Dear design office,

Our group studies how humanoid joints behave under real loads, and single joints on a brake bench no longer tell us enough. We need a humanoid joint actuator test frame: an open upper body on a pedestal, with two arms of seven axes, a neck of three and a waist of two. We'll build 20 a year for ourselves and partner laboratories.

Each arm carries 3 kg at its tool face, at any reach up to at least 0.55 m from the shoulder centre, and the head carries 2 kg. The waist bows 40 degrees and turns 80 each way. The arms lift sideways to level, and the elbows bend 100 degrees. Arms and neck should reach 200 degrees a second, the waist 100. We must log motor angle and output angle separately at every joint.

The frame bolts to our benches with four M10 on 200 x 250 mm. It must stay under 1.25 m high and 55 kg. With the arms hanging, a 180 mm gripper must clear the bench. Tools fit ISO 9409-1-40-4-M6. Our head bracket takes a 6 mm tongue with three 2.5 mm holes, 6.5 mm apart.

Our cabinet supplies 48 V in four branches fused at 15 A, with CAN and an enable line, through one connector. When someone hits the stop or the supply fails, the trunk must hold its pose with all payloads. The arms may sink, but slower than 20 degrees a second.

Students will swap joints often, with hand tools, in a dry, heated laboratory.

Parts and outside work should stay near 40,000 euros a frame. We have mills, lathes, printers and a laser cutter, and the usual suppliers for sheet metal, castings, mouldings, gears, electronics and surface treatment.

Kind regards,
Head of the actuation laboratory

---

**What the waist has to hold**

I begin with the worst pose: bowed 45 degrees, a little past what is asked, with both arms level and everything loaded. I put the shoulders 502 mm above the pitch axis and the tool faces 625 mm from the shoulders. The hand loads then act 0.355 + 0.625 = 0.98 m in front of the axis: 6 x 9.81 x 0.98 = 58 N m. My mass estimates add 91 N m for the arms (15.5 kg at 0.60 m), 37 for the torso (20 kg at 0.19 m) and 19 for neck and head load (4 kg at 0.48 m). That makes about 205 N m, held and not just passed through.

A level arm asks 3 x 9.81 x 0.625 = 18 N m for its load and about as much for itself, so 36 N m at the shoulder. The wrist needs about 5 N m. These three levels suggest three joint sizes.

**One joint, three sizes**

Finished actuators would save design work, but nineteen of them press hard on 40,000 euros, and a group that studies joints should be able to open them. I buy frameless motors and strain wave gear units with their output bearings, and make the housings. Belts from motors in the torso would lighten the arms, but then the group would be testing belts.

All gears are 101:1. Size 70 gives 22 N m rated and 45 peak, and serves forearms, wrists and neck. Size 80 gives 50 and 75, for shoulders, upper arms and elbows. Size 118 serves the waist. Using size 80 in wrists and neck too would remove a variant, but at about 0.4 kg more a joint the two wrist joints alone add 0.8 x 9.81 x 0.55 = 4 N m to the shoulder, and nine gears a frame become dearer.

With gear and bearing losses at 0.72, the shoulder motor must give 50 / 101 / 0.72 = 0.7 N m, and turn at 240 x 101 / 6 = 4,040 rpm. The waist pitch needs 215 / 101 / 0.72 = 3.0 N m, so its motor stack is 25 mm long against 16 in the yaw. Both use the same size 32 gear. That gear is rated 178 N m for full life at 2,000 rpm and 281 as an average. Holding 205 is allowed, but running there continuously cuts its life to about (178 / 205)³ = 0.65. I accept that, because a bow with every payload on is a rare pose.

For the two angles, one magnet ring sits on the motor shaft. A second sits on a thin tube that runs from the output back through the hollow shaft. One circuit board between the rings reads both. An encoder at the output face would need its own board, and leads past the gear.

**Holding the joints at both ends**

The waist pitch could hang on its output alone. But one loaded arm held out sideways leaves about 45 N m across the axis, on top of the trunk's weight, and a single cheek would twist under it. I use a fork with its cheeks 147 mm apart inside. One cheek is screwed to the output; the other holds a 6908 bearing on a journal at the module's rear. Shoulder roll and elbow repeat this with a 6804. The wrist is light enough for one side.

The waist yaw could stand on its rear cover, but then the whole bowing moment would pass through cover and housing screws. I hang it under the pedestal top, which grips the gear's own front ring. The eight M5 output screws on a 44 mm circle then see 2 x 575 / (8 x 0.022) = 6.5 kN each if the stronger pitch brake I settle on below is made to slip, gear friction included. That is still inside their preload of 9 kN. The yaw's crossed roller bearing takes that moment alone, so I want its moment rating confirmed before ordering.

Screw friction won't carry the waist's peak torque. Eight M5 at 9 kN and a friction of 0.15 hold 8 x 9,000 x 0.15 x 0.022 = 238 N m, against 300. Two 6 mm pull dowels go through plate and spacer into the output. They slide in from outside, so no pressing force reaches the gear's bearing.

**Arms that share every piece**

Mirrored arms would double the list of arm parts. I turn the right arm half round the vertical instead, and it becomes the left one. Pitch, roll and upper arm turn meet at one point in each shoulder, which keeps the controller's geometry simple.

**Plates, not castings**

At 20 frames a year, casting patterns for this many shapes never pay, and welding would pull the bearing seats out of line. Links, cheeks and torso are milled from plate, and joined by tenons, grooves or pins that locate them, with screws that clamp. Those of pedestal, torso, wrists and neck are 6061-T6, like most of the waist. The arms from shoulder yoke to forearm and the fork's bar are 7075-T6, as I estimate up to 260 MPa in their thinnest sections at peak torque, too near the yield of 6061. In endless reversal 7075 bears only about 160 MPa, so the cycles at that torque must be worked out before release. Housings, covers and spacers are turned. Motor shafts are 42CrMo4, because their thin ends carry bearing seats and a driving flat.

The top plate is 23 mm thick. An arm held out puts about 54 N m on the part that overhangs the torso. It tilts by 54,000 x 87 / (69,000 x 111,500) = 0.0006 rad, or 0.4 mm at the hand. At 12 mm thick it would be 3 mm. The torso's two upright plates are 22 mm thick: an M10 head sinks 11 mm into each, a cross rod's seat takes 3.5 from the other side, and 7.5 mm remains under the head. They are much stronger than the load asks, and I pay for that in weight.

**When the power goes**

The waist pitch has a spring-applied brake of 2.2 N m on its motor shaft: 2.2 x 101 = 222 N m at the joint, before gear friction. That is only 8 % over the load. A wider brake would foul the motor's winding and terminal block, and a longer one would widen the fork. Yet people work beneath this trunk, so the brake must hold twice the load, 2 x 205 / 101 = 4.1 N m, and I accept the longer module and wider fork. With gear friction on top it can then pass on about 414 / 0.72 = 575 N m. Gear and pins must be checked for that, and the fork made stronger, as the 260 MPa I estimate in its bar at 300 N m could reach 500, the yield of 7075. The outer M5 in the output cheek's foot would also see about 575 / 0.0525 = 11 kN, more than its preload of 9 kN. So the brake's length and the fork's sections and screws are still to be worked out, and the yaw bearing's moment rating may limit them all.

Brakes in every arm joint would add length, mass and cost, so a relay on each arm and neck board shorts its motor instead. I estimate that a level, loaded arm sinks at about 11 degrees a second. Without relays on the size 70 boards, forearm turns, wrists and neck would have only their gears' friction, and I won't trust a 3 kg tool to that. The relay is 10 x 6 mm and 5.7 mm high, and stands in the widest gap between a board's sockets.

**Leads**

Each branch runs from plug to plug outside the links: red, black and a thin bus cable tied together, on 18 bonded clips. Routing through the joints would look tidier, but the bores are taken by the encoder tubes, and students couldn't unplug a joint. Each loop is at least a tenth longer than its taut way. The bundles for arms and neck pass the waist behind it, clear of the fork. An arm at full rated torque and speed on all axes would draw about 1.5 kW, while its fuse allows 720 W, so the controller must share out the current.

**Putting it together and taking it apart**

Modules are built and calibrated on the bench. The pedestal comes first, with the yaw hung under its top, then the fork. The pitch module drops into the fork; its pins and output screws follow, and its journal slides in last with the bearing already on it. Then come the torso frame, the top plate with neck yaw and both shoulders, the neck and the arms. A rod ties the pedestal's sides below the yaw module. Its seats open downwards into the side windows, so once unscrewed it drops clear and the module's cover can come off.

**Check against the brief**

- Axes: met, 7 + 7 + 3 + 2.
- Payloads: met at the shoulder, 36 of 50 N m rated, and at the neck, where the head's load asks 2 x 9.81 x 0.124 = 2.4 of 22. To be tested at the waist pitch, where 205 of 215 N m is a thin margin on estimated masses; if weighing raises them, its motor must grow.
- Reach: met, 247 + 243 + 135 = 625 mm.
- Ranges: met for each joint's own links: bow 45, turn 90 each way, side lift 110, elbow 120. Other links can collide inside these ranges, and there are no hard stops, so the controller must guard both.
- Speed: 240 and 120 degrees a second by rating; to be tested under load, within the fuses.
- Two angles at each joint: met.
- Bench, tool and head interfaces: met, by four holes on 200 x 250 mm, four M6 on a 40 mm circle, and a 6 mm rib with three 2.5 mm holes 6.5 mm apart.
- Height: met with the arms down, about 1.10 m with the head's plug. Raised hands reach 0.844 + 0.625 = 1.47 m, so you must say whether the 1.25 m covers them.
- Gripper over the bench: met, the tool face hangs 219 mm up.
- Mass: met by estimate, 48 of 55 kg before the stronger brake and fork; to be weighed.
- Supply: met, 48 V in four branches through one base connector.
- Trunk holds without power: missed, until the stronger brake and its fork are worked out. At rest the 2.2 N m brake's 222 N m exceeds the full bow's 205, but that load too rests on estimated masses, and 17 N m is too little to catch a moving trunk. The yaw has no brake, but on a level bench no weight turns it. Once turning, though, only friction stops it, so it needs a brake or a relay too. Catching a moving trunk when the supply fails is to be tested.
- Arms sink slowly: to be tested at every joint, and from full speed, which loads the relays' contacts most. Forearm turns and wrists are the doubtful ones, as my 11 degrees a second don't cover them. Their rates must first be worked out, and so must the shorted current, as the contacts are rated 5 A and size 80 takes 12.5 at peak torque. The neck will sag too, which you allow only the arms, so it needs brakes unless you agree.
- Joint swaps with hand tools: to be tested with students. Screws, pull dowels and plugs allow it, though the bonded pins that centre yokes and fork must be knocked out and bonded afresh. Opening a module down to its motor needs a press.
- Dry laboratory: met. The modules are open at the rear through their plug windows, and the small ones through vents too, so they wouldn't suit dust or splashes.
- Cost: not costed; quotes must be in before release. Three joint sizes, identical arms and no casting tools serve it.

The model that follows still has the 2.2 N m brake, with the shorter module and the narrower, weaker fork that go with it. That holds up its release, as the trunk could come down on someone.

design.py (build123d, millimetres) builds the pieces and their assembly, and ends with product, the parts list, where each made piece names the folder of its shop programs. Its other words: bodies: what moves as one, the first standing still; joins: how the copies of a body hold; joints: a tree, each at 0 in the pose drawn; couples: gears, screws, belts and cables; cables: drawn only; order: each copy with the way it comes from, and how far; show: about six seconds of the product at work; stands: false if it is held, hung or bolted down; mounted: what a wall, door or bench holds; yearly: how many are made in a year; spec: the ratings, loads, sizes and flows of such a product; drives: what moves each axis; tools: tool points with their payload. Part 1 of 3:

FILE: design.py
"""Humanoid upper body for testing joint modules: two arms of seven axes, a neck of three and a waist of two on a pedestal.

x is forward, y to the robot's left. The left arm is the right arm turned half round the vertical, so both share every piece.
"""

import math
from collections import defaultdict, namedtuple
from dataclasses import dataclass, replace

from build123d import *


# ---------------------------------------------------------------- pose and ranges, degrees
WAIST_POSE = (0, 2.5)  # yaw, pitch
ARM_POSE = {"right": (2.5, 16, 6.5, 57.5, 9.5, 79.5, 0), "left": (-1.5, 18, 35, 55.5, -63, 3, 0)}
NECK_POSE = (0, 2.5, 0)  # yaw, pitch, roll
WAIST_AXES = {"waist yaw": (-90, 90), "waist pitch": (-15, 45)}
ARM_AXES = {"shoulder pitch": (-170, 170), "shoulder roll": (-10, 110), "upper arm turn": (-150, 150), "elbow": (0, 120),
            "forearm turn": (-150, 150), "wrist bend": (-90, 90), "hand turn": (-150, 150)}
NECK_AXES = {"neck yaw": (-90, 90), "neck pitch": (-35, 35), "neck roll": (-35, 35)}

# ---------------------------------------------------------------- fasteners and fits
# ISO 4762 by thread: pitch, head, key, clearance hole, counterbore. A head has no less room than its shank.
Thread = namedtuple("Thread", "pitch head key clear sink")
THREAD = {2: Thread(0.4, 3.8, 1.5, 2.2, 4.2), 2.5: Thread(0.45, 4.5, 2, 2.9, 5), 3: Thread(0.5, 5.5, 2.5, 3.4, 6), 4: Thread(0.7, 7, 3, 4.5, 7.5),
          5: Thread(0.8, 8.5, 4, 5.5, 9), 6: Thread(1, 10, 5, 6.6, 11), 8: Thread(1.25, 13, 6, 9, 14), 10: Thread(1.5, 16, 8, 11, 17)}
# A set of screws: thread, length, depth of the counterbore. All are of class 12.9, and go in with medium thread locker.
Bolt = namedtuple("Bolt", "size length sink")
# The dowels that take an output's torque where the screws' friction would not: count, size, circle, depth in the flange
Pins = namedtuple("Pins", "count d r depth")
PIN_PULLERS = {4: (2, 5), 6: (4, 6)}  # by a pin's size: its puller thread, and how deep
Bearing = namedtuple("Bearing", "name bore outside width race")
B6802, B6804, B6908 = Bearing("6802", 15, 24, 5, 17.9), Bearing("6804", 20, 32, 7, 23.8), Bearing("6908", 40, 62, 12, 47)
MR128 = Bearing("MR128", 8, 12, 3.5, 9.8)
SLIP = 0.04  # play of a pilot, taken off the shaft
SHAFT_PRESS = 0.01  # bearing seats: k5 on shafts and journals, H7 in the bores
TENON_PLAY, KEY_PLAY = 0.1, 0.02  # of a tenon that locates, and of a tenon, groove or pin that carries torque
LEAD_IN = 0.4
EDGE = 1  # chamfer on the thick plates
DOWEL_D, DOWEL_L, REAM_STOCK, REAM_RUN_OUT = 6, 16, 0.2, 0.6  # m6 in H7
DIAMOND_SHANK, DIAMOND_NECK, DIAMOND_LAND = 5, 1, 0.3  # the second pin of each pair: its round length, its grinding relief, and its lands as a share of its size
DIAMOND_PRESS = 0.02  # its shank is p6 in H7, so that it can't turn


# ---------------------------------------------------------------- joint modules
@dataclass(frozen=True)
class Module:
    """One size of joint module. z runs from the rear face to the output; angles are about z."""
    name: str
    gear_size: int
    rated: float  # N m at the output
    peak: float
    speed: float  # degrees a second
    d: float  # across the rear cover
    body_d: float  # across the red barrel
    cover: float  # lengths of rear cover, red barrel and the gear's front ring
    barrel: float
    ring: float
    nose: float  # output face beyond the front ring
    end_wall: float
    centre_hole: float
    windows: tuple  # angle, width, from z, to z; the first takes the power plug, the second the two bus plugs
    rim_r: float  # circle of the cover's screws
    rim_angles: tuple
    rim_bolt: Bolt
    front_r: float  # circle of the gear's screws and of the tapped holes between them
    front_count: int
    front_bolt: Bolt
    ring_bolt: Bolt  # holds a link's ring to the module
    ring_bore: float
    out_d: float
    out_r: float
    out_count: int
    out_size: float
    out_depth: float
    pins: Pins
    pilot_d: float
    pilot_h: float
    journal_r: float  # circle of a journal's screws in the rear cover
    journal_count: int
    journal_size: float
    room_d: float  # the rest lies inside
    board_angles: tuple
    lead_r: float  # the motor's three pins
    lead_pitch: float
    heat_pad: tuple  # between the board's bridge and the cover: radial, across
    shield_d: float
    stator_d: float
    stator_bore: float
    winding: float
    rotor_seat: float
    bearing: Bearing
    gear_d: float
    gear_depth: float
    flex_d: float
    mesh: float  # width of the gear's teeth
    grams: tuple  # stator, rotor; circular spline, flexspline, wave generator, outer and inner bearing ring, seal
    brake: bool = False

    red_end = property(lambda m: m.cover + m.barrel)
    face = property(lambda m: m.red_end + m.ring)
    out = property(lambda m: m.face + m.nose)
    gear_floor = property(lambda m: m.red_end - m.gear_depth)
    bulkhead = property(lambda m: m.gear_floor - BEARING_LIP - m.bearing.width)
    core_from = property(lambda m: m.cover + SHIELD_IN + BRAKE_H * m.brake + WINDING_GAP + m.winding)
    core_to = property(lambda m: m.bulkhead - WINDING_GAP - m.winding)
    front_bearing = property(lambda m: m.gear_floor - m.bearing.width)
    wave_from = property(lambda m: m.gear_floor + CAP_T + 0.5)
    wave_to = property(lambda m: m.wave_from + m.mesh)
    clip_z = property(lambda m: m.wave_to - CIRCLIP_SUNK)
    shield_rim = property(lambda m: round(m.shield_d * (1 + SHIELD_PRESS), 2))
    lip_d = property(lambda m: m.bearing.outside - 3)
    board_z = property(lambda m: m.end_wall + UNDER_BOARD)
    board_top = property(lambda m: m.board_z + BOARD_T)
    board_d = property(lambda m: m.room_d - 1)
    boss_r = property(lambda m: m.room_d / 2 - 3.5)
    power_x = property(lambda m: max(m.room_d / 2 - 1, POWER_CLEAR))
    bus_x = property(lambda m: m.room_d / 2 - 2)
    shaft_from = property(lambda m: m.board_top + RING_AWAY + RING_LIP)
    tube_from = property(lambda m: m.board_z - RING_AWAY - ENCODER_T + RING_LIP)
    tube_length = property(lambda m: m.out - 2 - m.tube_from)


# Gears by size, high torque grade, N m: for their full life at 2000 rpm, the most as an average, and as a repeated peak
RATIO, GEAR_RATINGS = 101, {17: (31, 51, 70), 20: (52, 64, 107), 32: (178, 281, 433)}
EFFICIENCY = 0.72  # of gear, bearings and seals
FLANGE = 4.5  # the red flange of size 70
SPLINE_BAND = 5.5  # its silver band, the circular spline
MOUNT_R, MOUNT_COUNT, MOUNT_BOLT = 21.5, 8, Bolt(3, 8, 4.3)  # tapped holes in the rear face
VENT_W, VENT_PITCH, VENT_MOST, VENT_BRIDGE, VENT_RUN_OUT = 1.5, 3.2, 32.5, 6, 0.3
VENTS = ((45, 5, 0, 14.5, 29.5), (232, 4, 5.2, 13.5, 32))  # angle, slots, set aside by, from, to
FLUTE_ANGLES, FLUTE_D = (45, 165, 285), 1.5  # along the black ring of size 70
FACE_SCREWS, FACE_SCREW_R, FACE_SCREW = 8, 26, 2  # the heads that show in the front face of size 80
WINDOW_CORNER = 2
RIB_W, RIB_HOLE, RIB_HOLES_Z, RIB_ANGLE = 6, 2.5, (30, 36.5, 43), 90  # the head's rib on the top neck module
SHIELD_OUT, SHIELD_IN = 2, 3  # the shield reaches so far into cover and housing
SHIELD_PRESS, SHIELD_PLAY = 0.0006, 0.07  # a share of its size tight in the housing, and with so much play in the cover, which shuts it in
BEARING_LIP, WASHER_T, WINDING_GAP, AIR_GAP = 1.5, 1, 0.5, 0.5
CAP_T, CAP_RIM, CAP_SCREWS, CAP_BOLT, CAP_HEAD = 1.5, 6.5, 3, Bolt(2, 5, 0), 4.5  # holds the front motor bearing; ISO 10642
SHAFT_BORE, SHAFT_END_D, SHAFT_FLAT, GEAR_SPIGOT = 10, 14, 6.2, 2.5
CIRCLIP_T, CIRCLIP_GROOVE_D, CIRCLIP_GROOVE_W, CIRCLIP_SUNK, CIRCLIP_ROOM = 1, 13.4, 1.1, 2.5, 22  # DIN 471 14 x 1, sunk in the wave generator
TUBE_D, TUBE_BORE, TUBE_SEAT, TUBE_PRESS, TUBE_PLAY = 9, 6, 11.5, 0.02, 0.01  # both ends are turned to the MR128's bore
BOARD_T, BOARD_HOLE, BOARD_BOSS, BOARD_BOLT, UNDER_BOARD, PAD_SQUEEZE = 1.6, 12, 5.5, Bolt(2, 5, 0), 3.5, 0.5
# One encoder ring lies on either side of the board, 0.5 from its sensor. Each has tracks of 32 and 31 pole pairs, 1.28 a pole,
# whose field halves every 0.3 of distance: the rings lie 4.4 apart, and neither reaches the other's sensor
ENCODER_D, ENCODER_T, RING_AWAY, RING_LIP, RING_PRESS, SENSOR_R = 29, 1.6, 1.4, 0.6, 0.01, 11.2
MOTOR_HUB, OUTPUT_HUB, RING_PULLER_R = (17, 5), (10.5, 5.5), 6.6  # across, long; two M2 draw the output's ring off
LEAD_ANGLE, LEAD_PIN, SENSE_PIN, TERMINAL_W, TERMINAL_PLAY = 270, 1.5, 0.6, 4, 0.1  # the stator's terminal block
PIN_SOCKET_W, PIN_SOCKET_H, PIN_IN = 3.5, 4, 3.4  # on the board, for the pins of motor and brake
RELAY, RELAY_R, RELAY_ANGLES = (6, 10, 5.7), 21.5, {"70": 30, "80": 142.5}  # shorts the motor without power; on the board, midway between two of its screws
BRAKE_D, BRAKE_H, BRAKE_NOSE, BRAKE_DISC, BRAKE_FLAT = 70, 14, (62, 4), (56, 2), 16.5  # its nose lies inside the winding's head
BRAKE_R, BRAKE_ANGLES, BRAKE_BOLT, BRAKE_LEAD_ANGLE, BRAKE_POLES = 27, (30, 150, 270), Bolt(3, 6, 3), 200, 2.5
O_RING = 1  # squeezed by a fifth
POWER_SOCKET, BUS_SOCKET, BUS_PITCH = (9, 10.2, 5.2), (6, 9, 3.7), 10.6  # XT30PW-M and JST ZH: long, wide, high
POLE_PITCH, POLE_HOLE, POLE_BEHIND, PEG_PITCH, PEG_HOLE, PEG_BEHIND = 5, 1.9, 13.1, 11, 1, 3.1  # the XT30PW-M's pins and pegs, behind its mouth
POWER_CLEAR, GROOVE_PLAY = 29.5, 0.7  # its mouth lies at least so far out, for its pins to clear the rings; the small cover has a groove for it
POWER_PLUG, POWER_BOOT, BUS_PLUG = 10, (8, 11, 8), (17, 7.6, 3.4)  # they stand 7 and more out of the cover, for the fingers

SIZE_70 = Module(
    "70", 17, 22, 45, 240, d=71, body_d=57, cover=21, barrel=29, ring=15.5, nose=7.5, end_wall=4.5, centre_hole=9,
    windows=((120, 12, 8, 16), (180, 26, 5.5, 18), (310, 15, 8, 17)), rim_r=32.3, rim_angles=(0, 72, 144, 216, 260), rim_bolt=Bolt(2.5, 22, 3.3),
    front_r=26, front_count=6, front_bolt=Bolt(2.5, 16, 4), ring_bolt=Bolt(2.5, 8, 2.7), ring_bore=45.4,
    out_d=45, out_r=14, out_count=8, out_size=3, out_depth=6.5, pins=None, pilot_d=16, pilot_h=5, journal_r=0, journal_count=0, journal_size=0,
    room_d=58, board_angles=(85, 222, 335), lead_r=20, lead_pitch=4.5, heat_pad=None,
    shield_d=59, stator_d=50, stator_bore=31, winding=3, rotor_seat=20, bearing=B6802,
    gear_d=46, gear_depth=3, flex_d=42, mesh=6, grams=(100, 27, 52, 20, 46, 84, 130, 0.6))
SIZE_80 = Module(
    "80", 20, 50, 75, 240, d=80, body_d=80, cover=18, barrel=44, ring=6, nose=2, end_wall=4.5, centre_hole=7,
    windows=tuple((45 * k, 20, 6, 15.5) for k in range(4)), rim_r=37, rim_angles=tuple(22.5 + 45 * k for k in range(8)), rim_bolt=Bolt(3, 20, 3.3),
    front_r=37, front_count=8, front_bolt=Bolt(3, 8, 3.2), ring_bolt=Bolt(3, 8, 4), ring_bore=60,
    out_d=42, out_r=9, out_count=6, out_size=4, out_depth=10, pins=Pins(2, 4, 10.2, 6.7), pilot_d=10, pilot_h=2.5, journal_r=6.2, journal_count=4, journal_size=3,
    room_d=66, board_angles=(80, 205, 332), lead_r=24.5, lead_pitch=4.5, heat_pad=(12, 14),
    shield_d=68, stator_d=66, stator_bore=42, winding=3.5, rotor_seat=24, bearing=B6802,
    gear_d=66, gear_depth=16.5, flex_d=51, mesh=6, grams=(170, 55, 68, 26, 60, 180, 150, 0.9))
SIZE_118 = Module(
    "118", 32, 137, 300, 120, d=118, body_d=118, cover=22, barrel=68, ring=8, nose=2, end_wall=7, centre_hole=9,
    windows=((60, 20, 10, 18.5), (0, 20, 10, 18.5)), rim_r=55, rim_angles=tuple(30 + 60 * k for k in range(6)), rim_bolt=Bolt(4, 25, 4.3),
    front_r=55, front_count=6, front_bolt=Bolt(4, 12, 4.2), ring_bolt=Bolt(4, 12, 4.5), ring_bore=100,
    out_d=78, out_r=22, out_count=8, out_size=5, out_depth=11, pins=Pins(2, 6, 22, 8), pilot_d=16, pilot_h=4, journal_r=12, journal_count=6, journal_size=4,
    room_d=100, board_angles=(100, 215, 330), lead_r=38, lead_pitch=7, heat_pad=(18, 21),
    shield_d=102, stator_d=100, stator_bore=62, winding=6, rotor_seat=32, bearing=B6804,
    gear_d=100, gear_depth=27.5, flex_d=80, mesh=10, grams=(750, 240, 238, 77, 300, 690, 470, 1.3))
# The waist pitch holds 205 N m at the end of its range, with both arms level and all payloads. It has a brake, and a stack of 25 against 16.
SIZE_118_LONG = replace(SIZE_118, name="118 long", rated=215, barrel=91, rotor_seat=36, grams=(1080, 350), brake=True)

# ---------------------------------------------------------------- pedestal and waist
BASE_X, BASE_Y, BASE_T, BASE_CORNER = 240, 290, 15, 10
BENCH_X, BENCH_Y, BENCH_HOLE = 200, 250, 11
CONNECTOR, CONNECTOR_X, CONNECTOR_EAR, CONNECTOR_BOLT = (24, 90, 18), 96, 3, Bolt(4, 12, 0)
PEDESTAL_X, PEDESTAL_Y, PEDESTAL_TOP_T, PEDESTAL_CORNER = 124, 226, 19, 8
PEDESTAL_H = 226
PEDESTAL_WINDOW, PEDESTAL_WINDOW_AT, PEDESTAL_WINDOW_CORNER = (76, 65), 48.5, 10
PEDESTAL_BOLTS_X, PEDESTAL_DOWELS_X = (-45, 0, 45), (-22.5, 22.5)
BASE_BOLT, PEDESTAL_BOLT = Bolt(8, 20, 8.5), Bolt(8, 25, 8.5)
PLATE_T = 22  # pedestal sides, long plates and shoulder plates
ROD_D, ROD_PILOT_D, ROD_PILOT_H, ROD_SEAT_H, ROD_BOLT = 24, 16, 3, 3.5, Bolt(10, 25, 11)
WAIST_SPACER_D, WAIST_SPACER_T, WAIST_PIN_L = 56, 11, 16
WAIST_DOWEL_D, WAIST_DOWEL_L, WAIST_DOWEL_ANGLES = 5, 12, (15, 165)  # clock a waist module and take its torque back
WAIST_SLOT_RUN, WAIST_SLOT_H = 0.6, 6.5  # they stand in radial slots, so that the pilot alone centres the module
WAIST_CLOCKS = (330, 30)  # which way the windows of its two modules look, in steps of their hole pattern
WAIST_GAP = 2  # between pedestal and fork
FORK_W, FORK_BAR_T, FORK_H = 60, 11, 69  # the pitch axis stands FORK_H above the bar
FORK_BACK_W, FORK_BACK_H, FORK_OUT_BOLT = 48, 7.5, Bolt(5, 30, 8)  # the bar's raised back, under the barrel; its ends set the fork's span
FORK_CHEEK_R, FORK_CHEEK_T, FORK_TENON, FORK_BOLTS_AT, FORK_BOLT = 48, 13, 30, 22.5, Bolt(5, 16, 5.5)
WAIST_OUT_LENGTH, WAIST_OUT_GRIP = 25, 5.5  # the output screws, and the plate left under their heads
WAIST_RING_R, WAIST_RING_T, WAIST_RING_H, WAIST_RING_TENON = 60, 11, 74, 35
TOP_BAR_W, TOP_BAR_T, TOP_BAR_BOLTS_AT, TOP_BAR_BOLT = 89, 10, 31, Bolt(5, 16, 5.3)
WAIST_DRIVE_PIN_L = 30
NOTCH_CORNER = 3
SEAL_SUNK, SEAL_T = 0.3, 1  # the black seals of the fork's bearing

# ---------------------------------------------------------------- torso, heights from its underside
TORSO_H, TORSO_D, TORSO_W, SHOULDERS_W = 490, 110, 246, 450
BOTTOM_T, TOP_T, GROOVE, TONGUE = 19, 23, 4, 14
TONGUE_RELIEF = 0.2  # a shoulder plate bears on its tongue alone
ROD_Z, SLOT_W, SLOT_L, SLOT_AT = 244, 25, 80, 107.5
TORSO_BOLTS_X, TORSO_DOWELS_X, SHOULDER_BOLTS_X, TORSO_BOLT = (-40, 0, 40), (-20, 20), (-45, -28, 28, 45), Bolt(6, 25, 6.5)
SEAT_BOLTS, SEAT_DOWELS_Y, SEAT_DOWEL_IN, SEAT_BOLT = (28, 35), 35, 6, Bolt(6, 20, 8)  # torso to waist
SHOULDER_Z, SHOULDER_Y, SHOULDER_POCKET, SHOULDER_BOLT = 418, 279, 6, Bolt(3, 12, 8.5)
CLIP_FOOT, CLIP_BORE, TORSO_CLIPS_Z = (10, 14, 1.5), 6.4, (130, 300)  # the cable clips
NECK_LIP = 6  # top plate left over the neck yaw module

# ---------------------------------------------------------------- arms and neck
UPPER_ARM, FOREARM = 247, 243
LINK_T, BLEND, TENON_W, TENON_H, MORTISE_CORNER, RELIEF_W = 8, 4, 12, 2, 2, 3
YOKE_IN, YOKE_W, YOKE_BOLTS_AT, YOKE_BOLT = 42, 32, 10.5, Bolt(4, 12, 4.2)  # YOKE_IN: from the joint's centre to cheeks and base
CHEEK_R, RECESS_D, RECESS_H = 27, 27, 4.5
SHOULDER_DISC_R, ELBOW_DISC_R, SPACER_D = 22, 29, 54
JOURNAL_HEAD, JOURNAL_FLOAT, PULLER_GRIP = 1.5, 0.3, 8  # the bearing is pressed up to the head, and floats so far from the cheek's lip
PILOT_PIN_L, HUB_PIN_L, PIN_PLAY = 10, 22, 0.03  # the pins that centre a plate on its spacer, with room for retaining compound
SPIGOT_H, SPIGOT_WALLS = 2, 2.8  # into a rear cover's centre hole
RING_T, CRADLE_W, CRADLE_DISC_R, CRADLE_T = 7.5, 30, 26, 9.5
CRADLE_TENON, CRADLE_BOLTS_AT, CRADLE_BOLT = 10, 10.5, Bolt(5, 12, 4)
UPPER_W, UPPER_T, UPPER_FOOT_R, UPPER_FOOT_H, UPPER_BOLTS_AT, UPPER_BOLT = 34, 17, 22, 15, 11.5, Bolt(5, 20, 5.5)
UPPER_BOSS = 2  # lifts the foot over the module's spigot
UPPER_SLOT = (15, 44, 106)  # wide, from and to, measured from the elbow
FORE_W, FORE_R, FORE_FOOT_T, FORE_FOOT_H, FORE_FILLET, FORE_BOLTS_AT, FORE_BOLT = 37, 21, 10.5, 25, 3, 12, Bolt(4, 30, 4.2)
FORE_SLOT = (13, 34, 82)  # measured from the wrist
WRIST_OUT = 32  # the wrist's and the neck pitch's output face, from the joint's centre
WRIST_RING_R, WRIST_RING_T, WRIST_RIM, WRIST_TAB_W, WRIST_REACH = 30.5, 6, 2.5, 38, 47.5
WRIST_DISC_R, WRIST_BOLTS_AT, WRIST_BOLT = 28, 14, Bolt(4, 12, 3)
WRIST_DOWEL_D, WRIST_DOWEL_L, WRIST_DOWELS_AT = 4, 12, 7
SMALL_OUT_LENGTH, SMALL_OUT_GRIP = 10, 4.7  # size 70's output screws, and the plate left under their heads
TOOL_SKIRT, TOOL_PLATE, TOOL_H = 7, 4, 14.5
TOOL_HUB_D, TOOL_HUB_PLAY = 50, 0.02  # the h8 spigot of ISO 9409-1-40-4-M6
TOOL_CIRCLE, TOOL_THREAD, TOOL_PIN, TOOL_RECESS, TOOL_RECESS_H = 40, 6, 6, 25, 6  # the same standard's face
NECK_FOOT_R, UPRIGHT_W, SHELF_Z, SHELF_FROM = 22, 38, 41.5, -1
HEAD_Z, HEAD_OUT, NECK_CHEEK_R, NECK_CHEEK_W, NECK_CHEEK_L, NECK_GROOVE, NECK_REBATE = 92, 35.5, 25, 34, 53, 2, 1
NECK_BOLTS_AT, NECK_BOLT = 11, Bolt(4, 12, 3)

# worked out
PEDESTAL_TOP_Z = BASE_T + PEDESTAL_H
FORK_Z = PEDESTAL_TOP_Z + PEDESTAL_TOP_T + WAIST_GAP
YAW_POCKET = PEDESTAL_TOP_T + WAIST_GAP - WAIST_SPACER_T - SIZE_118.nose
FORK_IN = SIZE_118_LONG.face / 2 + SIZE_118_LONG.nose + WAIST_SPACER_T
YOKE_OUT = YOKE_IN + LINK_T
HALF_80 = SIZE_80.face / 2
SPACER_T = YOKE_IN - HALF_80 - SIZE_80.nose
SHOULDER_FACE = SHOULDERS_W / 2 - PLATE_T + SHOULDER_POCKET
HUB_T = SHOULDER_Y - YOKE_OUT - SHOULDER_FACE - SIZE_80.nose
UPPER_LINK_L = UPPER_ARM - YOKE_OUT - SIZE_80.out - UPPER_BOSS - UPPER_FOOT_H
FORE_LINK_L = FOREARM - YOKE_OUT - SIZE_70.out - FORE_FOOT_H
WRIST_FACE = WRIST_OUT - SIZE_70.nose
LONG_FROM, LONG_TO = BOTTOM_T - ROD_Z, TORSO_H - TOP_T + GROOVE - ROD_Z
SHOULDER_RISE = TORSO_H - TOP_T - SHOULDER_Z
# reach: from the module's rear face to the outside of the cheek; puller: the thread in the journal's bore
Journal = namedtuple("Journal", "module bearing length reach puller bolt")
ARM_JOURNAL = Journal(SIZE_80, B6804, 20.5, YOKE_OUT - HALF_80, 4, Bolt(3, 20, 4.8))
WAIST_JOURNAL = Journal(SIZE_118, B6908, 31.5, FORK_IN + FORK_CHEEK_T - SIZE_118_LONG.face / 2, 6, Bolt(4, 30, 8))


# ================================================================ features that many pieces share
# A hole is a Location on a face, with z pointing out of the metal.
FLIP = Rot(180, 0, 0)
BELOW, ABOVE = (Align.CENTER, Align.CENTER, Align.MAX), (Align.CENTER, Align.CENTER, Align.MIN)
FROM_X = (Align.MIN, Align.CENTER)
X, Y, Z = Vector(1, 0, 0), Vector(0, 1, 0), Vector(0, 0, 1)


def facing(origin, z, x=None):
    return Plane(origin, x_dir=x, z_dir=z).location


def at_angles(angles, radius, z, under=False):
    return [Rot(0, 0, a) * Pos(radius, 0, z) * (FLIP if under else Pos()) for a in angles]


def circle_of(count, radius, z, under=False, half_step=False):
    return at_angles([360 / count * (k + half_step / 2) for k in range(count)], radius, z, under)


def grid(xs, ys, z, under=False):
    return [Pos(x, y, z) * (FLIP if under else Pos()) for y in ys for x in xs]


def pilot_r(d):
    """Radius of a pilot for a bore of d: a wide one has a thousandth of its size as play."""
    return (d - max(SLIP, round(d / 1000, 2))) / 2


def both(v):
    return -v, v


def end_holes(x, apart, z):
    """Two holes in the end face at x of a plate that lies along X."""
    return [facing((x, y, z), X if x > 0 else -X) for y in both(apart)]


def drill(holes, d, depth):
    with Locations(*holes):
        Cylinder(d / 2, depth, align=BELOW, mode=Mode.SUBTRACT)


def seat(holes, d, depth):
    """An H7 bore with a lead-in."""
    drill(holes, d, depth)
    with Locations(*holes):
        Cone(d / 2 - LEAD_IN, d / 2 + LEAD_IN, 2 * LEAD_IN, align=BELOW, mode=Mode.SUBTRACT)


def pin_seat(holes, d, depth):
    """A blind reamed hole; its drill goes further than the reamer."""
    seat(holes, d, depth)
    drill(holes, d - REAM_STOCK, depth + REAM_RUN_OUT)


def thread_depth(size, engaged):
    return math.ceil(2 * (engaged + 1.5 * THREAD[size].pitch)) / 2


def tap(holes, size, engaged):
    """A blind thread for a screw that goes in so far; the core hole runs two pitches further."""
    pitch, depth = THREAD[size].pitch, thread_depth(size, engaged)
    drill(holes, size, depth)
    drill(holes, size - pitch, depth + 2 * pitch)


def counterbore(holes, bolt, through, notch=0):
    """Clearance hole and counterbore. notch: the counterbore runs out so far along the hole's x, through the rim."""
    thread = THREAD[bolt.size]
    drill(holes, thread.clear, through)
    if notch:
        with Locations(*holes):
            Box(notch, thread.sink, bolt.sink, align=(*FROM_X, Align.MAX), mode=Mode.SUBTRACT)
    drill(holes, thread.sink, bolt.sink)


def engaged(bolt, through):
    return bolt.length + bolt.sink - through


def broken(points):
    """A turned section (radius, z) in which a third number chamfers that corner."""
    out = []
    for before, (r, z, *chamfer_by), after in zip(points[-1:] + points[:-1], points, points[1:] + points[:1]):
        for other in (before, after) if chamfer_by else ():
            way = (Vector(other[0], other[1]) - Vector(r, z)).normalized() * chamfer_by[0]
            out.append((round(r + way.X, 4), round(z + way.Y, 4)))
        if not chamfer_by:
            out.append((r, z))
    return out


def turn(points, mode=Mode.ADD):
    with BuildSketch(Plane.XZ) as section:
        Polygon(*broken(points), align=None)
    revolve(section.sketch, Axis.Z, mode=mode)


def sleeve(bore, outside, z0, z1, chamfer_by=0):
    corner = (chamfer_by,) if chamfer_by else ()
    return [(bore / 2, z0, *corner), (outside / 2, z0, *corner), (outside / 2, z1, *corner), (bore / 2, z1, *corner)]


def keyhole(radius, width, length, blend=BLEND, both_ways=False):
    """A round end with a neck that runs to x = length."""
    with BuildSketch() as outline:
        Circle(radius)
        Rectangle(length * (1 + both_ways), width, align=(Align.CENTER, Align.CENTER) if both_ways else FROM_X)
        if length < radius:
            split(bisect_by=Plane.YZ.offset(length), keep=Keep.BOTTOM)
        if width < 2 * radius:
            fillet([v for v in outline.vertices() if abs(abs(v.Y) - width / 2) < 1e-6 and abs(v.X) < length - 1e-6], blend)
    return outline.sketch


def tenon(x, width, length, z0, z1, play=TENON_PLAY):
    """Stands on the end face at x."""
    with Locations((x + math.copysign(length / 2, x), 0, z0)):
        Box(length, width - play, z1 - z0, align=ABOVE)


def mortise(x, width, length, z0, z1, corner):
    """A notch, open at the end face at x."""
    with BuildSketch(Plane.XY.offset(z0)) as notch:
        with Locations((x, 0)):
            RectangleRounded(2 * length, width, corner)
    extrude(notch.sketch, z1 - z0, mode=Mode.SUBTRACT)


def slot(width, x0, x1, z0, z1):
    with BuildSketch(Plane.XY.offset(z0)) as opening:
        with Locations(((x0 + x1) / 2, 0)):
            SlotOverall(x1 - x0, width)
    extrude(opening.sketch, z1 - z0, mode=Mode.SUBTRACT)


def chamfer_faces(part):
    ends = part.faces().sort_by(Axis.Z)
    chamfer([*ends[0].edges(), *ends[-1].edges()], EDGE)


def output_holes(m, z, under=False):
    return circle_of(m.out_count, m.out_r, z, under, half_step=True)


def drive_pin_holes(m, z, under=False):
    return circle_of(m.pins.count, m.pins.r, z, under)


def output_bolt(m, thickness, spacer=0):
    """The screws that hold a plate of that thickness to a module's output."""
    if m is SIZE_70:
        return Bolt(m.out_size, SMALL_OUT_LENGTH, thickness - SMALL_OUT_GRIP)
    if m is SIZE_80:
        return Bolt(m.out_size, {UPPER_BOSS: 14, SPACER_T: 18, HUB_T: 30}[spacer], RECESS_H)
    return Bolt(m.out_size, WAIST_OUT_LENGTH, thickness - WAIST_OUT_GRIP)


def output_seat(m, thickness, bolt=None, boss=0):
    """Pilot bore, screw and pin holes for a module's output at z = -boss. The heads of size 80 lie in one recess, and shut its pins in."""
    through = thickness + boss
    seat([Pos(0, 0, -boss) * FLIP], m.pilot_d, through)
    if m is SIZE_80:
        drill([Pos(0, 0, thickness)], RECESS_D, RECESS_H)
        drill(output_holes(m, thickness), THREAD[m.out_size].clear, through)
        seat(drive_pin_holes(m, thickness - RECESS_H), m.pins.d, through)
    else:
        counterbore(output_holes(m, thickness), bolt or output_bolt(m, thickness), through)
        if m.pins:
            seat(drive_pin_holes(m, thickness), m.pins.d, through)


def ring_holes(m, z):
    return circle_of(m.front_count, m.front_r, z, half_step=True)


def ring_seat(m, thickness, notched=False):
    """Bore and screw holes of a ring that lies on a module's end at z = 0."""
    seat([FLIP], m.ring_bore, thickness)
    holes = ring_holes(m, thickness)
    counterbore([holes[0], holes[-1]], m.ring_bolt, thickness)
    counterbore(holes[1:-1], m.ring_bolt, thickness, notch=4 * notched)


def mount_holes(z, beside_dowels=False):
    """The wrist's disc does without the two that would meet its dowels."""
    holes = circle_of(MOUNT_COUNT, MOUNT_R, z, half_step=True)
    return holes[1:-1] if beside_dowels else holes


def mount_bolt(thickness):
    return MOUNT_BOLT._replace(sink=MOUNT_BOLT.sink + thickness - LINK_T)


def waist_dowel_holes(z, clock=0):
    return at_angles([a + clock for a in WAIST_DOWEL_ANGLES], SIZE_118.front_r, z)


def waist_dowel_slots(z, clock):
    """In a face at z that looks down. Their flanks fit the dowels; their ends stand clear."""
    with BuildSketch(Plane.XY.offset(z)) as slots:
        with Locations(*waist_dowel_holes(0, clock)):
            SlotCenterToCenter(WAIST_SLOT_RUN, WAIST_DOWEL_D + KEY_PLAY)
    extrude(slots.sketch, WAIST_SLOT_H, mode=Mode.SUBTRACT)
    with BuildSketch(Plane.XY.offset(z)) as mouths:
        with Locations(*waist_dowel_holes(0, clock)):
            SlotCenterToCenter(WAIST_SLOT_RUN, WAIST_DOWEL_D + KEY_PLAY + 2 * LEAD_IN)
    extrude(mouths.sketch, LEAD_IN, taper=45, mode=Mode.SUBTRACT)


def rear_seat(m, thickness=LINK_T, beside_dowels=False):
    """Spigot and screw holes for a module's rear cover at z = 0."""
    turn([(0, -SPIGOT_H), ((m.centre_hole - SLIP) / 2, -SPIGOT_H, LEAD_IN), ((m.centre_hole - SLIP) / 2, 0), (0, 0)])
    drill([Pos(0, 0, thickness)], m.centre_hole - SPIGOT_WALLS, thickness + SPIGOT_H)
    counterbore(mount_holes(thickness, beside_dowels), mount_bolt(thickness), thickness)


# ================================================================ the joint modules' made pieces, in the module's coordinates
def housing_section(m, ribbed=False):
    outside = [(m.d / 2, m.cover, 0.3)]
    if m.body_d < m.d and not ribbed:
        outside += [(m.d / 2, m.cover + FLANGE, 0.5), (m.body_d / 2, m.cover + FLANGE)]
    outside.append(((m.d if ribbed else m.body_d) / 2, m.red_end, *(() if ribbed else (0.3,))))
    return [(m.shield_d / 2, m.cover, LEAD_IN), *outside,
            (m.gear_d / 2, m.red_end, LEAD_IN), (m.gear_d / 2, m.gear_floor), (m.bearing.outside / 2, m.gear_floor, 0.3),
            (m.bearing.outside / 2, m.front_bearing), (m.lip_d / 2, m.front_bearing), (m.lip_d / 2, m.bulkhead, 0.3),
            (m.stator_d / 2 - 1, m.bulkhead), (m.stator_d / 2 - 1, m.core_to), (m.stator_d / 2, m.core_to),
            (m.stator_d / 2, m.cover + SHIELD_IN, LEAD_IN), (m.shield_d / 2, m.cover + SHIELD_IN)]


def front_holes(m, z):
    """The gear's own screws."""
    return circle_of(m.front_count, m.front_r, z, half_step=m is not SIZE_70)


def cap_holes(b, z):
    return circle_of(CAP_SCREWS, b.outside / 2 + 3, z)


def housing(m, ribbed=False):
    with BuildPart() as part:
        turn(housing_section(m, ribbed))
        if ribbed:
            with BuildSketch(Plane.XY.offset(m.cover + FLANGE)):
                Circle(m.d)
                add(keyhole(m.body_d / 2, RIB_W, m.d), rotation=RIB_ANGLE, mode=Mode.SUBTRACT)
            extrude(amount=m.barrel, mode=Mode.SUBTRACT)
            drill([Rot(0, 0, RIB_ANGLE) * facing((m.rim_r, -m.d / 2, z), -Y) for z in RIB_HOLES_Z], RIB_HOLE, m.d)
        rim = at_angles(m.rim_angles, m.rim_r, m.cover, under=True)
        if m.body_d < m.d:
            drill(rim, m.rim_bolt.size, FLANGE)
        else:
            tap(rim, m.rim_bolt.size, engaged(m.rim_bolt, m.cover))
        tap(front_holes(m, m.red_end), m.front_bolt.size, engaged(m.front_bolt, m.ring))
        tap(cap_holes(m.bearing, m.gear_floor), CAP_BOLT.size, engaged(CAP_BOLT, CAP_T))
    return part.part


def cover_section(m):
    seat_r = (m.shield_rim + SHIELD_PLAY) / 2
    return [(m.centre_hole / 2, 0, LEAD_IN), (m.d / 2, 0, 0.5), (m.d / 2, m.cover, 0.3), (seat_r, m.cover, 0.3), (seat_r, m.cover - SHIELD_OUT),
            (m.room_d / 2, m.cover - SHIELD_OUT), (m.room_d / 2, m.end_wall), (m.centre_hole / 2, m.end_wall)]


def vent_slots():
    """Each slot's two ends. The middle one of five is broken round a tapped hole."""
    slots = []
    for angle, count, offset, start, to in VENTS:
        for k in range(count):
            aside = offset + (k - (count - 1) / 2) * VENT_PITCH
            end = min(to, math.sqrt(VENT_MOST ** 2 - aside ** 2))
            runs = [(start, end)] if aside else [(start, MOUNT_R - VENT_BRIDGE / 2), (MOUNT_R + VENT_BRIDGE / 2, end)]
            slots += [[(Rot(0, 0, angle) * Pos(x, aside)).position for x in (a + VENT_W / 2, b - VENT_W / 2)] for a, b in runs]
    return slots


def window_floor(m, width):
    """A window is milled in to here, just through the wall."""
    return math.floor(math.sqrt(m.room_d ** 2 - width ** 2) / 2 - 0.5)


def socket_groove(m):
    """Lets a cover whose room is too narrow for the power socket slide over it: from that window to the open end."""
    angle, width, z0, z1 = m.windows[0]
    with BuildSketch(Plane.XY.offset((z0 + z1) / 2)) as groove:
        with Locations(Rot(0, 0, angle) * Pos(m.power_x + GROOVE_PLAY - width / 2, 0)):
            RectangleRounded(width, width, WINDOW_CORNER)
    return groove.sketch


def cover(m):
    with BuildPart() as part:
        turn(cover_section(m))
        if m.power_x > m.room_d / 2:
            extrude(socket_groove(m), m.cover, mode=Mode.SUBTRACT)
        counterbore(at_angles(m.rim_angles, m.rim_r, 0, under=True), m.rim_bolt, m.cover, notch=5)
        if m is not SIZE_118:
            drill(circle_of(MOUNT_COUNT, MOUNT_R, 0, under=True), MOUNT_BOLT.size, m.end_wall)
        if m.journal_count:
            drill(circle_of(m.journal_count, m.journal_r, 0, under=True, half_step=True), m.journal_size, m.end_wall)
            tap(circle_of(m.front_count, m.front_r, 0, under=True), m.ring_bolt.size, m.ring_bolt.size * 1.5)
        else:
            with BuildSketch():
                for a, b in vent_slots():
                    SlotCenterPoint((a + b) / 2, b, VENT_W)
            extrude(amount=m.end_wall + VENT_RUN_OUT, mode=Mode.SUBTRACT)
        for angle, width, z0, z1 in m.windows:
            with BuildSketch(Plane(Rot(0, 0, angle) * facing((window_floor(m, width), 0, (z0 + z1) / 2), X, Y))):
                RectangleRounded(width, z1 - z0, WINDOW_CORNER)
            extrude(amount=m.d / 2, mode=Mode.SUBTRACT)
    return part.part


def shield_section(m):
    """As turned: the board's bosses are still a ring."""
    rear, front, hub = m.cover - SHIELD_OUT, m.cover + SHIELD_IN, m.cover + m.bearing.width
    rim, seat_r, (inner, outer) = m.shield_rim / 2, m.bearing.outside / 2, (m.boss_r + r for r in both(BOARD_BOSS / 2 + 0.25))
    return [(m.lip_d / 2, rear), (inner, rear), (inner, m.board_top), (outer, m.board_top), (outer, rear), (rim, rear, LEAD_IN), (rim, front, LEAD_IN),
            (seat_r + 2, front), (seat_r + 2, hub, 0.3), (seat_r, hub, LEAD_IN), (seat_r, m.cover - WASHER_T), (m.lip_d / 2, m.cover - WASHER_T)]


def lead_place(m):
    """The middle of the motor's row of pins, which runs along Y."""
    return Rot(0, 0, LEAD_ANGLE) * Pos(m.lead_r, 0)


def motor_pins(m):
    """Place along the row, and size. The waist's stators have two more, for a thermistor in the winding."""
    return [(k * m.lead_pitch, LEAD_PIN) for k in (-1, 0, 1)] + [(y, SENSE_PIN) for y in both(m.lead_pitch / 2) if m.gear_size == SIZE_118.gear_size]


BRAKE_PLACE, BRAKE_PINS = Rot(0, 0, BRAKE_LEAD_ANGLE) * Pos(BRAKE_R, 0), [(y, SENSE_PIN) for y in both(BRAKE_POLES / 2)]


def oval(place, pins, width, z0, z1, mode=Mode.ADD):
    """Round a row of pins."""
    with BuildSketch(Plane.XY.offset(z0)) as outline:
        with Locations(place):
            SlotCenterToCenter(2 * max(y for y, _ in pins), width, rotation=90)
    extrude(outline.sketch, z1 - z0, mode=mode)


def board_holes(m, z):
    return at_angles(m.board_angles, m.boss_r, z, under=True)


def brake_holes(z):
    return at_angles(BRAKE_ANGLES, BRAKE_R, z, under=True)


def shield(m):
    """Carries the rear motor bearing, the board and, in the waist, the brake. It centres the cover; the stator's terminal block clocks it."""
    rear, front = m.cover - SHIELD_OUT, m.cover + SHIELD_IN
    with BuildPart() as part:
        turn(shield_section(m))
        with BuildSketch(Plane.XY.offset(rear)):
            Circle(m.d / 2)
            with Locations(*at_angles(m.board_angles, m.boss_r, 0)):
                Circle(BOARD_BOSS / 2, mode=Mode.SUBTRACT)
        extrude(amount=-m.cover, mode=Mode.SUBTRACT)
        tap(board_holes(m, m.board_top), BOARD_BOLT.size, engaged(BOARD_BOLT, BOARD_T))
        oval(lead_place(m), motor_pins(m), TERMINAL_W, rear, front, Mode.SUBTRACT)
        if m is SIZE_118:
            oval(BRAKE_PLACE, BRAKE_PINS, TERMINAL_W, rear, front, Mode.SUBTRACT)
            counterbore(brake_holes(rear), BRAKE_BOLT, front - rear)
    return part.part


def bearing_cap(b):
    """Shuts the front bearing's outer ring in, so that the shaft takes the wave generator's thrust both ways."""
    hole = THREAD[CAP_BOLT.size].clear
    with BuildPart() as part:
        turn(sleeve(b.outside - 3, b.outside + 2 * CAP_RIM, 0, CAP_T))
        drill(cap_holes(b, CAP_T), hole, CAP_T)
        with Locations(*cap_holes(b, CAP_T)):
            Cone(hole / 2, CAP_HEAD / 2, (CAP_HEAD - hole) / 2, align=BELOW, mode=Mode.SUBTRACT)
    return part.part


def shaft_section(m):
    """As turned, before the circlip's groove."""
    b, rear, ring_seat_r, end = m.bearing, m.cover + m.bearing.width, (SHAFT_END_D + RING_PRESS) / 2, (SHAFT_END_D - SLIP) / 2
    seat_r, shoulder, rotor = (b.bore + SHAFT_PRESS) / 2, b.race / 2 - 0.2, (m.rotor_seat - SLIP) / 2
    ring_to, steady_to = m.shaft_from + MOTOR_HUB[1], m.shaft_from + MR128.width
    return [(MR128.outside / 2, m.shaft_from, 0.2), (ring_seat_r, m.shaft_from, 0.3), (ring_seat_r, ring_to), (seat_r, ring_to, 0.3), (seat_r, rear),
            (shoulder, rear), (shoulder, rear + 1), (rotor, rear + 1, LEAD_IN), (rotor, m.core_to), (rotor + 1.5, m.core_to), (rotor + 1.5, m.core_to + 2),
            (shoulder, m.core_to + 2), (shoulder, m.front_bearing), (seat_r, m.front_bearing), (seat_r, m.gear_floor - 0.2, 0.3), (end, m.gear_floor - 0.2),
            (end, m.wave_to, LEAD_IN), (SHAFT_BORE / 2, m.wave_to, LEAD_IN), (SHAFT_BORE / 2, steady_to, 0.3), (MR128.outside / 2, steady_to)]


def shaft_flats(m):
    """Distance from the axis, from z, to z. One drives the wave generator; the brake's disc slides on the other."""
    return [(SHAFT_FLAT - SLIP, m.gear_floor - 0.2, m.wave_to)] + [(BRAKE_FLAT - SLIP, m.cover + m.bearing.width, m.core_from - 2)] * m.brake


def shaft(m):
    with BuildPart() as part:
        turn(shaft_section(m))
        turn(sleeve(CIRCLIP_GROOVE_D, SHAFT_END_D, m.clip_z, m.clip_z + CIRCLIP_GROOVE_W), Mode.SUBTRACT)
        for aside, z0, z1 in shaft_flats(m):
            with Locations((aside, 0, z0)):
                Box(m.rotor_seat, m.rotor_seat, z1 - z0, align=(*FROM_X, Align.MIN), mode=Mode.SUBTRACT)
    return part.part


def tube_section(m):
    rear, front, bore, length = (MR128.bore - TUBE_PLAY) / 2, (MR128.bore + TUBE_PRESS) / 2, TUBE_BORE / 2, m.tube_length
    rear_to = math.ceil(m.shaft_from - m.tube_from + MR128.width + 1)
    return [(bore, 0), (rear, 0, 0.3), (rear, rear_to), (TUBE_D / 2, rear_to, 0.2), (TUBE_D / 2, length - TUBE_SEAT, 0.2), (front, length - TUBE_SEAT), (front, length, 0.3), (bore, length)]


def tube(m):
    """Brings the output's angle back to the board. It is pressed into the output, and steadied by a bearing in the motor shaft's rear end."""
    return ring_piece(tube_section(m))


def board_pin_holes(m):
    """Place and size of the holes for the sockets of supply, motor and brake."""
    power = Rot(0, 0, m.windows[0][0]) * Pos(m.power_x, 0)
    rows = [(lead_place(m), motor_pins(m))] + [(BRAKE_PLACE, BRAKE_PINS)] * (m is SIZE_118)
    return ([(power * Pos(-behind, y), d) for behind, pitch, d in ((POLE_BEHIND, POLE_PITCH, POLE_HOLE), (PEG_BEHIND, PEG_PITCH, PEG_HOLE)) for y in both(pitch / 2)]
            + [(place * Pos(0, y), leg_hole(d)) for place, pins in rows for y, d in pins])


def leg_hole(pin):
    return POLE_HOLE if pin == LEAD_PIN else pin + 0.2


def board(m):
    with BuildPart() as part:
        turn(sleeve(BOARD_HOLE, m.board_d, 0, BOARD_T))
        drill(board_holes(m, 0), THREAD[BOARD_BOLT.size].clear, BOARD_T)
        for place, d in board_pin_holes(m):
            drill([place * FLIP], d, BOARD_T)
    return part.part


def make_housing_70():
    return housing(SIZE_70)


def make_housing_80():
    return housing(SIZE_80)


def make_housing_118():
    return housing(SIZE_118)


def make_housing_118_long():
    return housing(SIZE_118_LONG)


def make_head_housing():
    return housing(SIZE_70, ribbed=True)


def make_rear_cover_70():
    return cover(SIZE_70)


def make_rear_cover_80():
    return cover(SIZE_80)


def make_rear_cover_118():
    return cover(SIZE_118)


def make_bearing_shield_70():
    return shield(SIZE_70)


def make_bearing_shield_80():
    return shield(SIZE_80)


def make_bearing_shield_118():
    return shield(SIZE_118)


def make_bearing_cap_6802():
    return bearing_cap(B6802)


def make_bearing_cap_6804():
    return bearing_cap(B6804)


def make_motor_shaft_70():
    return shaft(SIZE_70)


def make_motor_shaft_80():
    return shaft(SIZE_80)


def make_motor_shaft_118():
    return shaft(SIZE_118)


def make_motor_shaft_118_long():
    return shaft(SIZE_118_LONG)


def make_encoder_tube_70():
    return tube(SIZE_70)


def make_encoder_tube_80():
    return tube(SIZE_80)


def make_encoder_tube_118():
    return tube(SIZE_118)


def make_encoder_tube_118_long():
    return tube(SIZE_118_LONG)


def make_driver_board_70():
    return board(SIZE_70)


def make_driver_board_80():
    return board(SIZE_80)


def make_driver_board_118():
    return board(SIZE_118)


# ================================================================ bought pieces
def ring_piece(section):
    with BuildPart() as part:
        turn(section)
    return part.part


def terminal(m, place, pins, z):
    """A moulded block that reaches back from z through the shield; its pins go into a socket on the board."""
    end = m.board_top + PIN_SOCKET_H + 0.5
    oval(place, pins, TERMINAL_W - TERMINAL_PLAY, end, z)
    for y, d in pins:
        with Locations(place * Pos(0, y, end)):
            Cylinder(d / 2, PIN_IN + 0.5, align=BELOW)


def make_stator(m):
    bore, outside, inner, outer = m.stator_bore / 2, pilot_r(m.stator_d), m.stator_bore / 2 + 1, m.stator_d / 2 - 1.5
    with BuildPart() as part:
        turn([(bore, m.core_from), (inner, m.core_from), (inner, m.core_from - m.winding, 1), (outer, m.core_from - m.winding, 1), (outer, m.core_from),
              (outside, m.core_from), (outside, m.core_to), (outer, m.core_to), (outer, m.core_to + m.winding, 1), (inner, m.core_to + m.winding, 1),
              (inner, m.core_to), (bore, m.core_to)])
        terminal(m, lead_place(m), motor_pins(m), m.core_from - m.winding + 1)
    return part.part


def brake_disc_z(m):
    return m.cover + SHIELD_IN + BRAKE_H + 0.5

def make_brake(m):
    """Magnet, springs, armature and counter plate, as they stand when released. The shield's hub centres them"""
    rear, hub, pilot, bore = m.cover + SHIELD_IN, m.cover + m.bearing.width, m.bearing.outside / 2 + 2 + SLIP, m.rotor_seat / 2 + 1.5
    step, (nose_d, nose_h), (disc_d, disc_t), disc = rear + BRAKE_H, BRAKE_NOSE, BRAKE_DISC, brake_disc_z(m)
    with BuildPart() as part:
        turn([(pilot, rear, LEAD_IN), (BRAKE_D / 2, rear, 0.3), (BRAKE_D / 2, step, 0.3), (nose_d / 2, step), (nose_d / 2, step + nose_h, 0.3), (bore, step + nose_h), (bore, hub), (pilot, hub)])
        turn(sleeve(m.rotor_seat, disc_d + 1, disc - 0.1, disc + disc_t + 0.1), Mode.SUBTRACT)
        drill(brake_holes(rear), BRAKE_BOLT.size, 2 * BRAKE_BOLT.size)
        terminal(m, BRAKE_PLACE, BRAKE_PINS, rear + 1)
    return part.part


def flatted_bore(d, flat_at):
    with BuildSketch() as bore:
        Circle(d / 2)
        with Locations((flat_at, 0)):
            Rectangle(d, d, align=FROM_X, mode=Mode.SUBTRACT)
    return bore.sketch


def make_brake_disc(m):
    with BuildPart() as part:
        turn(sleeve(0, BRAKE_DISC[0], brake_disc_z(m), brake_disc_z(m) + BRAKE_DISC[1]))
        extrude(flatted_bore(m.rotor_seat, BRAKE_FLAT), m.red_end, mode=Mode.SUBTRACT)
    return part.part


def make_rotor(m):
    return ring_piece(sleeve(m.rotor_seat, m.stator_bore - 2 * AIR_GAP, m.core_from, m.core_to, 0.3))


def ball_row(b, play):
    r, crest, flank = b.race / 2 + 4 * play, b.race / 2 - 0.4 + play, 0.4 * b.width + play / 2
    return [(r, 0), (r, flank), (crest, flank), (crest, b.width - flank), (r, b.width - flank), (r, b.width)]


def make_inner_race(b):
    return ring_piece([(b.bore / 2, b.width), (b.bore / 2, 0), *ball_row(b, 0)])


def seal_section(b, z):
    return sleeve(b.race + 0.4, b.outside - 5, z, z + SEAL_T)


def make_outer_race(b):
    with BuildPart() as part:
        turn([(b.outside / 2, b.width, 0.3), (b.outside / 2, 0, 0.3), *ball_row(b, 0.05)])
        if b is B6908:
            turn(sleeve(b.race, b.outside - 5, b.width - SEAL_SUNK - SEAL_T, b.width), Mode.SUBTRACT)
    return part.part


def make_bearing_seal(b):
    return ring_piece(seal_section(b, b.width - SEAL_SUNK - SEAL_T))


def make_wave_washer(b):
    return ring_piece(sleeve(b.outside - 4.5, b.outside - 0.4, 0, WASHER_T))


def make_circlip():
    """DIN 471 14 x 1; its gap lies at the shaft's flat."""
    with BuildPart() as part:
        with BuildSketch():
            with Locations((-0.4, 0)):
                Circle(CIRCLIP_GROOVE_D / 2 + 1.7)
            with Locations(*[(8, y) for y in both(2.6)]):
                Circle(1.9)
                Circle(0.85, mode=Mode.SUBTRACT)
            Circle(CIRCLIP_GROOVE_D / 2, mode=Mode.SUBTRACT)
            Rectangle(CIRCLIP_ROOM, 1.2, align=FROM_X, mode=Mode.SUBTRACT)
        extrude(amount=CIRCLIP_T)
    return part.part


def make_motor_encoder_ring():
    """Magnet tracks on a steel hub, pressed on up to its lip, which also shuts the tube's bearing in; z = 0 is the face that is read."""
    (hub_d, hub_h), bore, lip = MOTOR_HUB, SHAFT_END_D / 2, MR128.outside / 2 - 0.5
    return ring_piece([(lip, 0), (ENCODER_D / 2, 0), (ENCODER_D / 2, ENCODER_T), (hub_d / 2, ENCODER_T), (hub_d / 2, hub_h), (bore, hub_h, 0.3), (bore, RING_LIP), (lip, RING_LIP)])


def make_output_encoder_ring():
    """Likewise; z = 0 is its back."""
    (hub_d, hub_h), bore, lip = OUTPUT_HUB, (MR128.bore - TUBE_PLAY - TUBE_PRESS) / 2, TUBE_BORE / 2
    with BuildPart() as part:
        turn([(lip, 0), (ENCODER_D / 2, 0), (ENCODER_D / 2, ENCODER_T), (hub_d / 2, ENCODER_T), (hub_d / 2, hub_h), (bore, hub_h, 0.3), (bore, RING_LIP), (lip, RING_LIP)])
        drill(circle_of(2, RING_PULLER_R, ENCODER_T), 2, ENCODER_T)
    return part.part


def make_heat_pad(m):
    """Drawn as thick as it is sold; z = 0 is the board's underside."""
    with BuildPart() as part:
        Box(*m.heat_pad, UNDER_BOARD + PAD_SQUEEZE, align=BELOW)
    return part.part


def gear_levels(m):
    """Where the circular spline ends, and where the output bearing's inner ring begins."""
    return m.red_end + SPLINE_BAND if m is SIZE_70 else m.wave_to + 0.5, m.out - m.out_depth - (5.5 if m is SIZE_70 else 2)


def o_ring_z(m):
    return m.red_end - (1.6 if m is SIZE_70 else 3)


def o_ring_groove(m):
    turn(sleeve(m.gear_d - 1.6 * O_RING, m.gear_d + 1, o_ring_z(m) - 0.7 * O_RING, o_ring_z(m) + 0.7 * O_RING), Mode.SUBTRACT)


def race_d(m):
    """Across the rollers of the output bearing."""
    return m.flex_d - 4 if m is SIZE_70 else m.out_d


def make_circular_spline(m):
    end, bore, pilot = gear_levels(m)[0], m.flex_d / 2 + 0.15, pilot_r(m.gear_d)
    with BuildPart() as part:
        if m is SIZE_70:
            turn([(bore, m.gear_floor + 0.2), (pilot, m.gear_floor + 0.2, 0.3), (pilot, m.red_end), (m.body_d / 2, m.red_end, 0.3), (m.body_d / 2, end, 0.3), (bore, end)])
            o_ring_groove(m)
            drill(front_holes(m, end), THREAD[m.front_bolt.size].clear, SPLINE_BAND)
            with Locations(*at_angles((90, 210, 330), m.body_d / 2, m.red_end)):  # prying notches
                Box(1.6, 5.5, 3, align=ABOVE, mode=Mode.SUBTRACT)
        else:
            turn(sleeve(2 * bore, m.gear_d - 1, m.gear_floor + 0.5, end))
    return part.part


def make_output_bearing_outer(m):
    start, inner = gear_levels(m)
    cup, race, seal = m.flex_d / 2 + 0.5, race_d(m) / 2 + 0.1, race_d(m) / 2 + 2.5
    bore = [(seal, m.face), (seal, m.face - 2), (race, m.face - 2), (race, inner), (cup, inner), (cup, start)]
    with BuildPart() as part:
        if m is SIZE_70:
            turn([(pilot_r(m.body_d), start, 0.3), (pilot_r(m.body_d), m.face, LEAD_IN), *bore])
            drill(at_angles(FLUTE_ANGLES, m.body_d / 2, m.face), FLUTE_D, m.ring)
        else:
            pilot, rim = pilot_r(m.gear_d), pilot_r(m.ring_bore)
            turn([(pilot, start, LEAD_IN), (pilot, m.red_end), (pilot_r(m.d), m.red_end, 0.3), (pilot_r(m.d), m.face, 0.5), (rim, m.face),
                  (rim, m.face + GEAR_SPIGOT, 0.3), (rim - 1.5, m.face + GEAR_SPIGOT), (rim - 1.5, m.face), *bore])
            o_ring_groove(m)
        if m is SIZE_80:
            with BuildSketch(Plane.XY.offset(m.face)):
                with PolarLocations(FACE_SCREW_R, FACE_SCREWS):
                    Circle(THREAD[FACE_SCREW].sink / 2)
                    Circle(THREAD[FACE_SCREW].head / 2 - 0.2, mode=Mode.SUBTRACT)
                    RegularPolygon(THREAD[FACE_SCREW].key / 2, 6, major_radius=False)
            extrude(amount=-FACE_SCREW / 2, mode=Mode.SUBTRACT)
        if m is SIZE_118:
            seat(waist_dowel_holes(m.face), WAIST_DOWEL_D, WAIST_DOWEL_L / 2)
        counterbore(front_holes(m, m.face), m.front_bolt, m.ring, notch=5)
        drill(gear_tapped(m), m.ring_bolt.size, gear_tapped_depth(m))
    return part.part


def gear_tapped(m):
    return circle_of(m.front_count, m.front_r, m.face, half_step=m is SIZE_70)


def gear_tapped_depth(m):
    return min(m.ring, 8)


def make_output_bearing_inner(m):
    start, pilot, race, tube_end = gear_levels(m)[1], (m.pilot_d - SLIP) / 2, race_d(m) / 2, m.tube_from + m.tube_length
    flange = [(race, m.face + 0.5), (m.out_d / 2, m.face + 0.5)] if m is SIZE_70 else []
    with BuildPart() as part:
        turn([(MR128.bore / 2, start, 0.3), (race, start), *flange, (m.out_d / 2, m.out, 0.5), (pilot, m.out), (pilot, m.out + m.pilot_h, LEAD_IN),
              (TUBE_BORE / 2, m.out + m.pilot_h), (TUBE_BORE / 2, tube_end), (MR128.bore / 2, tube_end)])
        drill(output_holes(m, m.out), m.out_size, m.out_depth)
        if m.pins:
            seat(drive_pin_holes(m, m.out), m.pins.d, m.pins.depth + 0.5 * (m is SIZE_118))
    return part.part


def make_output_seal(m):
    return ring_piece(sleeve(race_d(m), race_d(m) + 5, m.face - 2, m.face - 0.2))


def make_flexspline(m):
    boss, r = gear_levels(m)[1], m.flex_d / 2
    return ring_piece([(r - 0.6, m.wave_from - 0.5), (r, m.wave_from - 0.5), (r, boss - 1, 0.5), (r * 0.6, boss - 1), (r * 0.6, boss), (6, boss), (6, boss - 2), (r - 0.6, boss - 2)])


def make_wave_generator(m):
    """Its hub bears on the front bearing's inner ring; the circlip lies in its counterbore."""
    hub = m.bearing.race / 2 - 0.2
    with BuildPart() as part:
        turn([(0, m.gear_floor), (hub, m.gear_floor), (hub, m.wave_from), (m.flex_d / 2 - 0.7, m.wave_from), (m.flex_d / 2 - 0.7, m.wave_to, 0.3),
              (CIRCLIP_ROOM / 2, m.wave_to), (CIRCLIP_ROOM / 2, m.clip_z), (0, m.clip_z)])
        extrude(flatted_bore(SHAFT_END_D, SHAFT_FLAT), m.wave_to, mode=Mode.SUBTRACT)
        for z in (m.wave_from, m.wave_to - 1):  # the gap between the rings of its thin ball bearing
            turn(sleeve(m.flex_d * 0.78, m.flex_d * 0.92, z, z + 1), Mode.SUBTRACT)
    return part.part


def make_o_ring(m):
    with BuildPart() as part:
        Torus((m.gear_d - 0.5) / 2, O_RING / 2)
    return part.part


def plug_nose(size, mode):
    """Keyed by one cut corner. The mouth lies at x = 0."""
    long, wide, high = size
    wall = 0.7
    side = wide / 2 - wall
    with BuildSketch(Plane.YZ) as nose:
        Polygon((-side, wall), (side, wall), (side, high - wall - 1), (side - 1, high - wall), (-side, high - wall), align=None)
    extrude(nose.sketch, 0.6 * long, dir=-X, mode=mode)
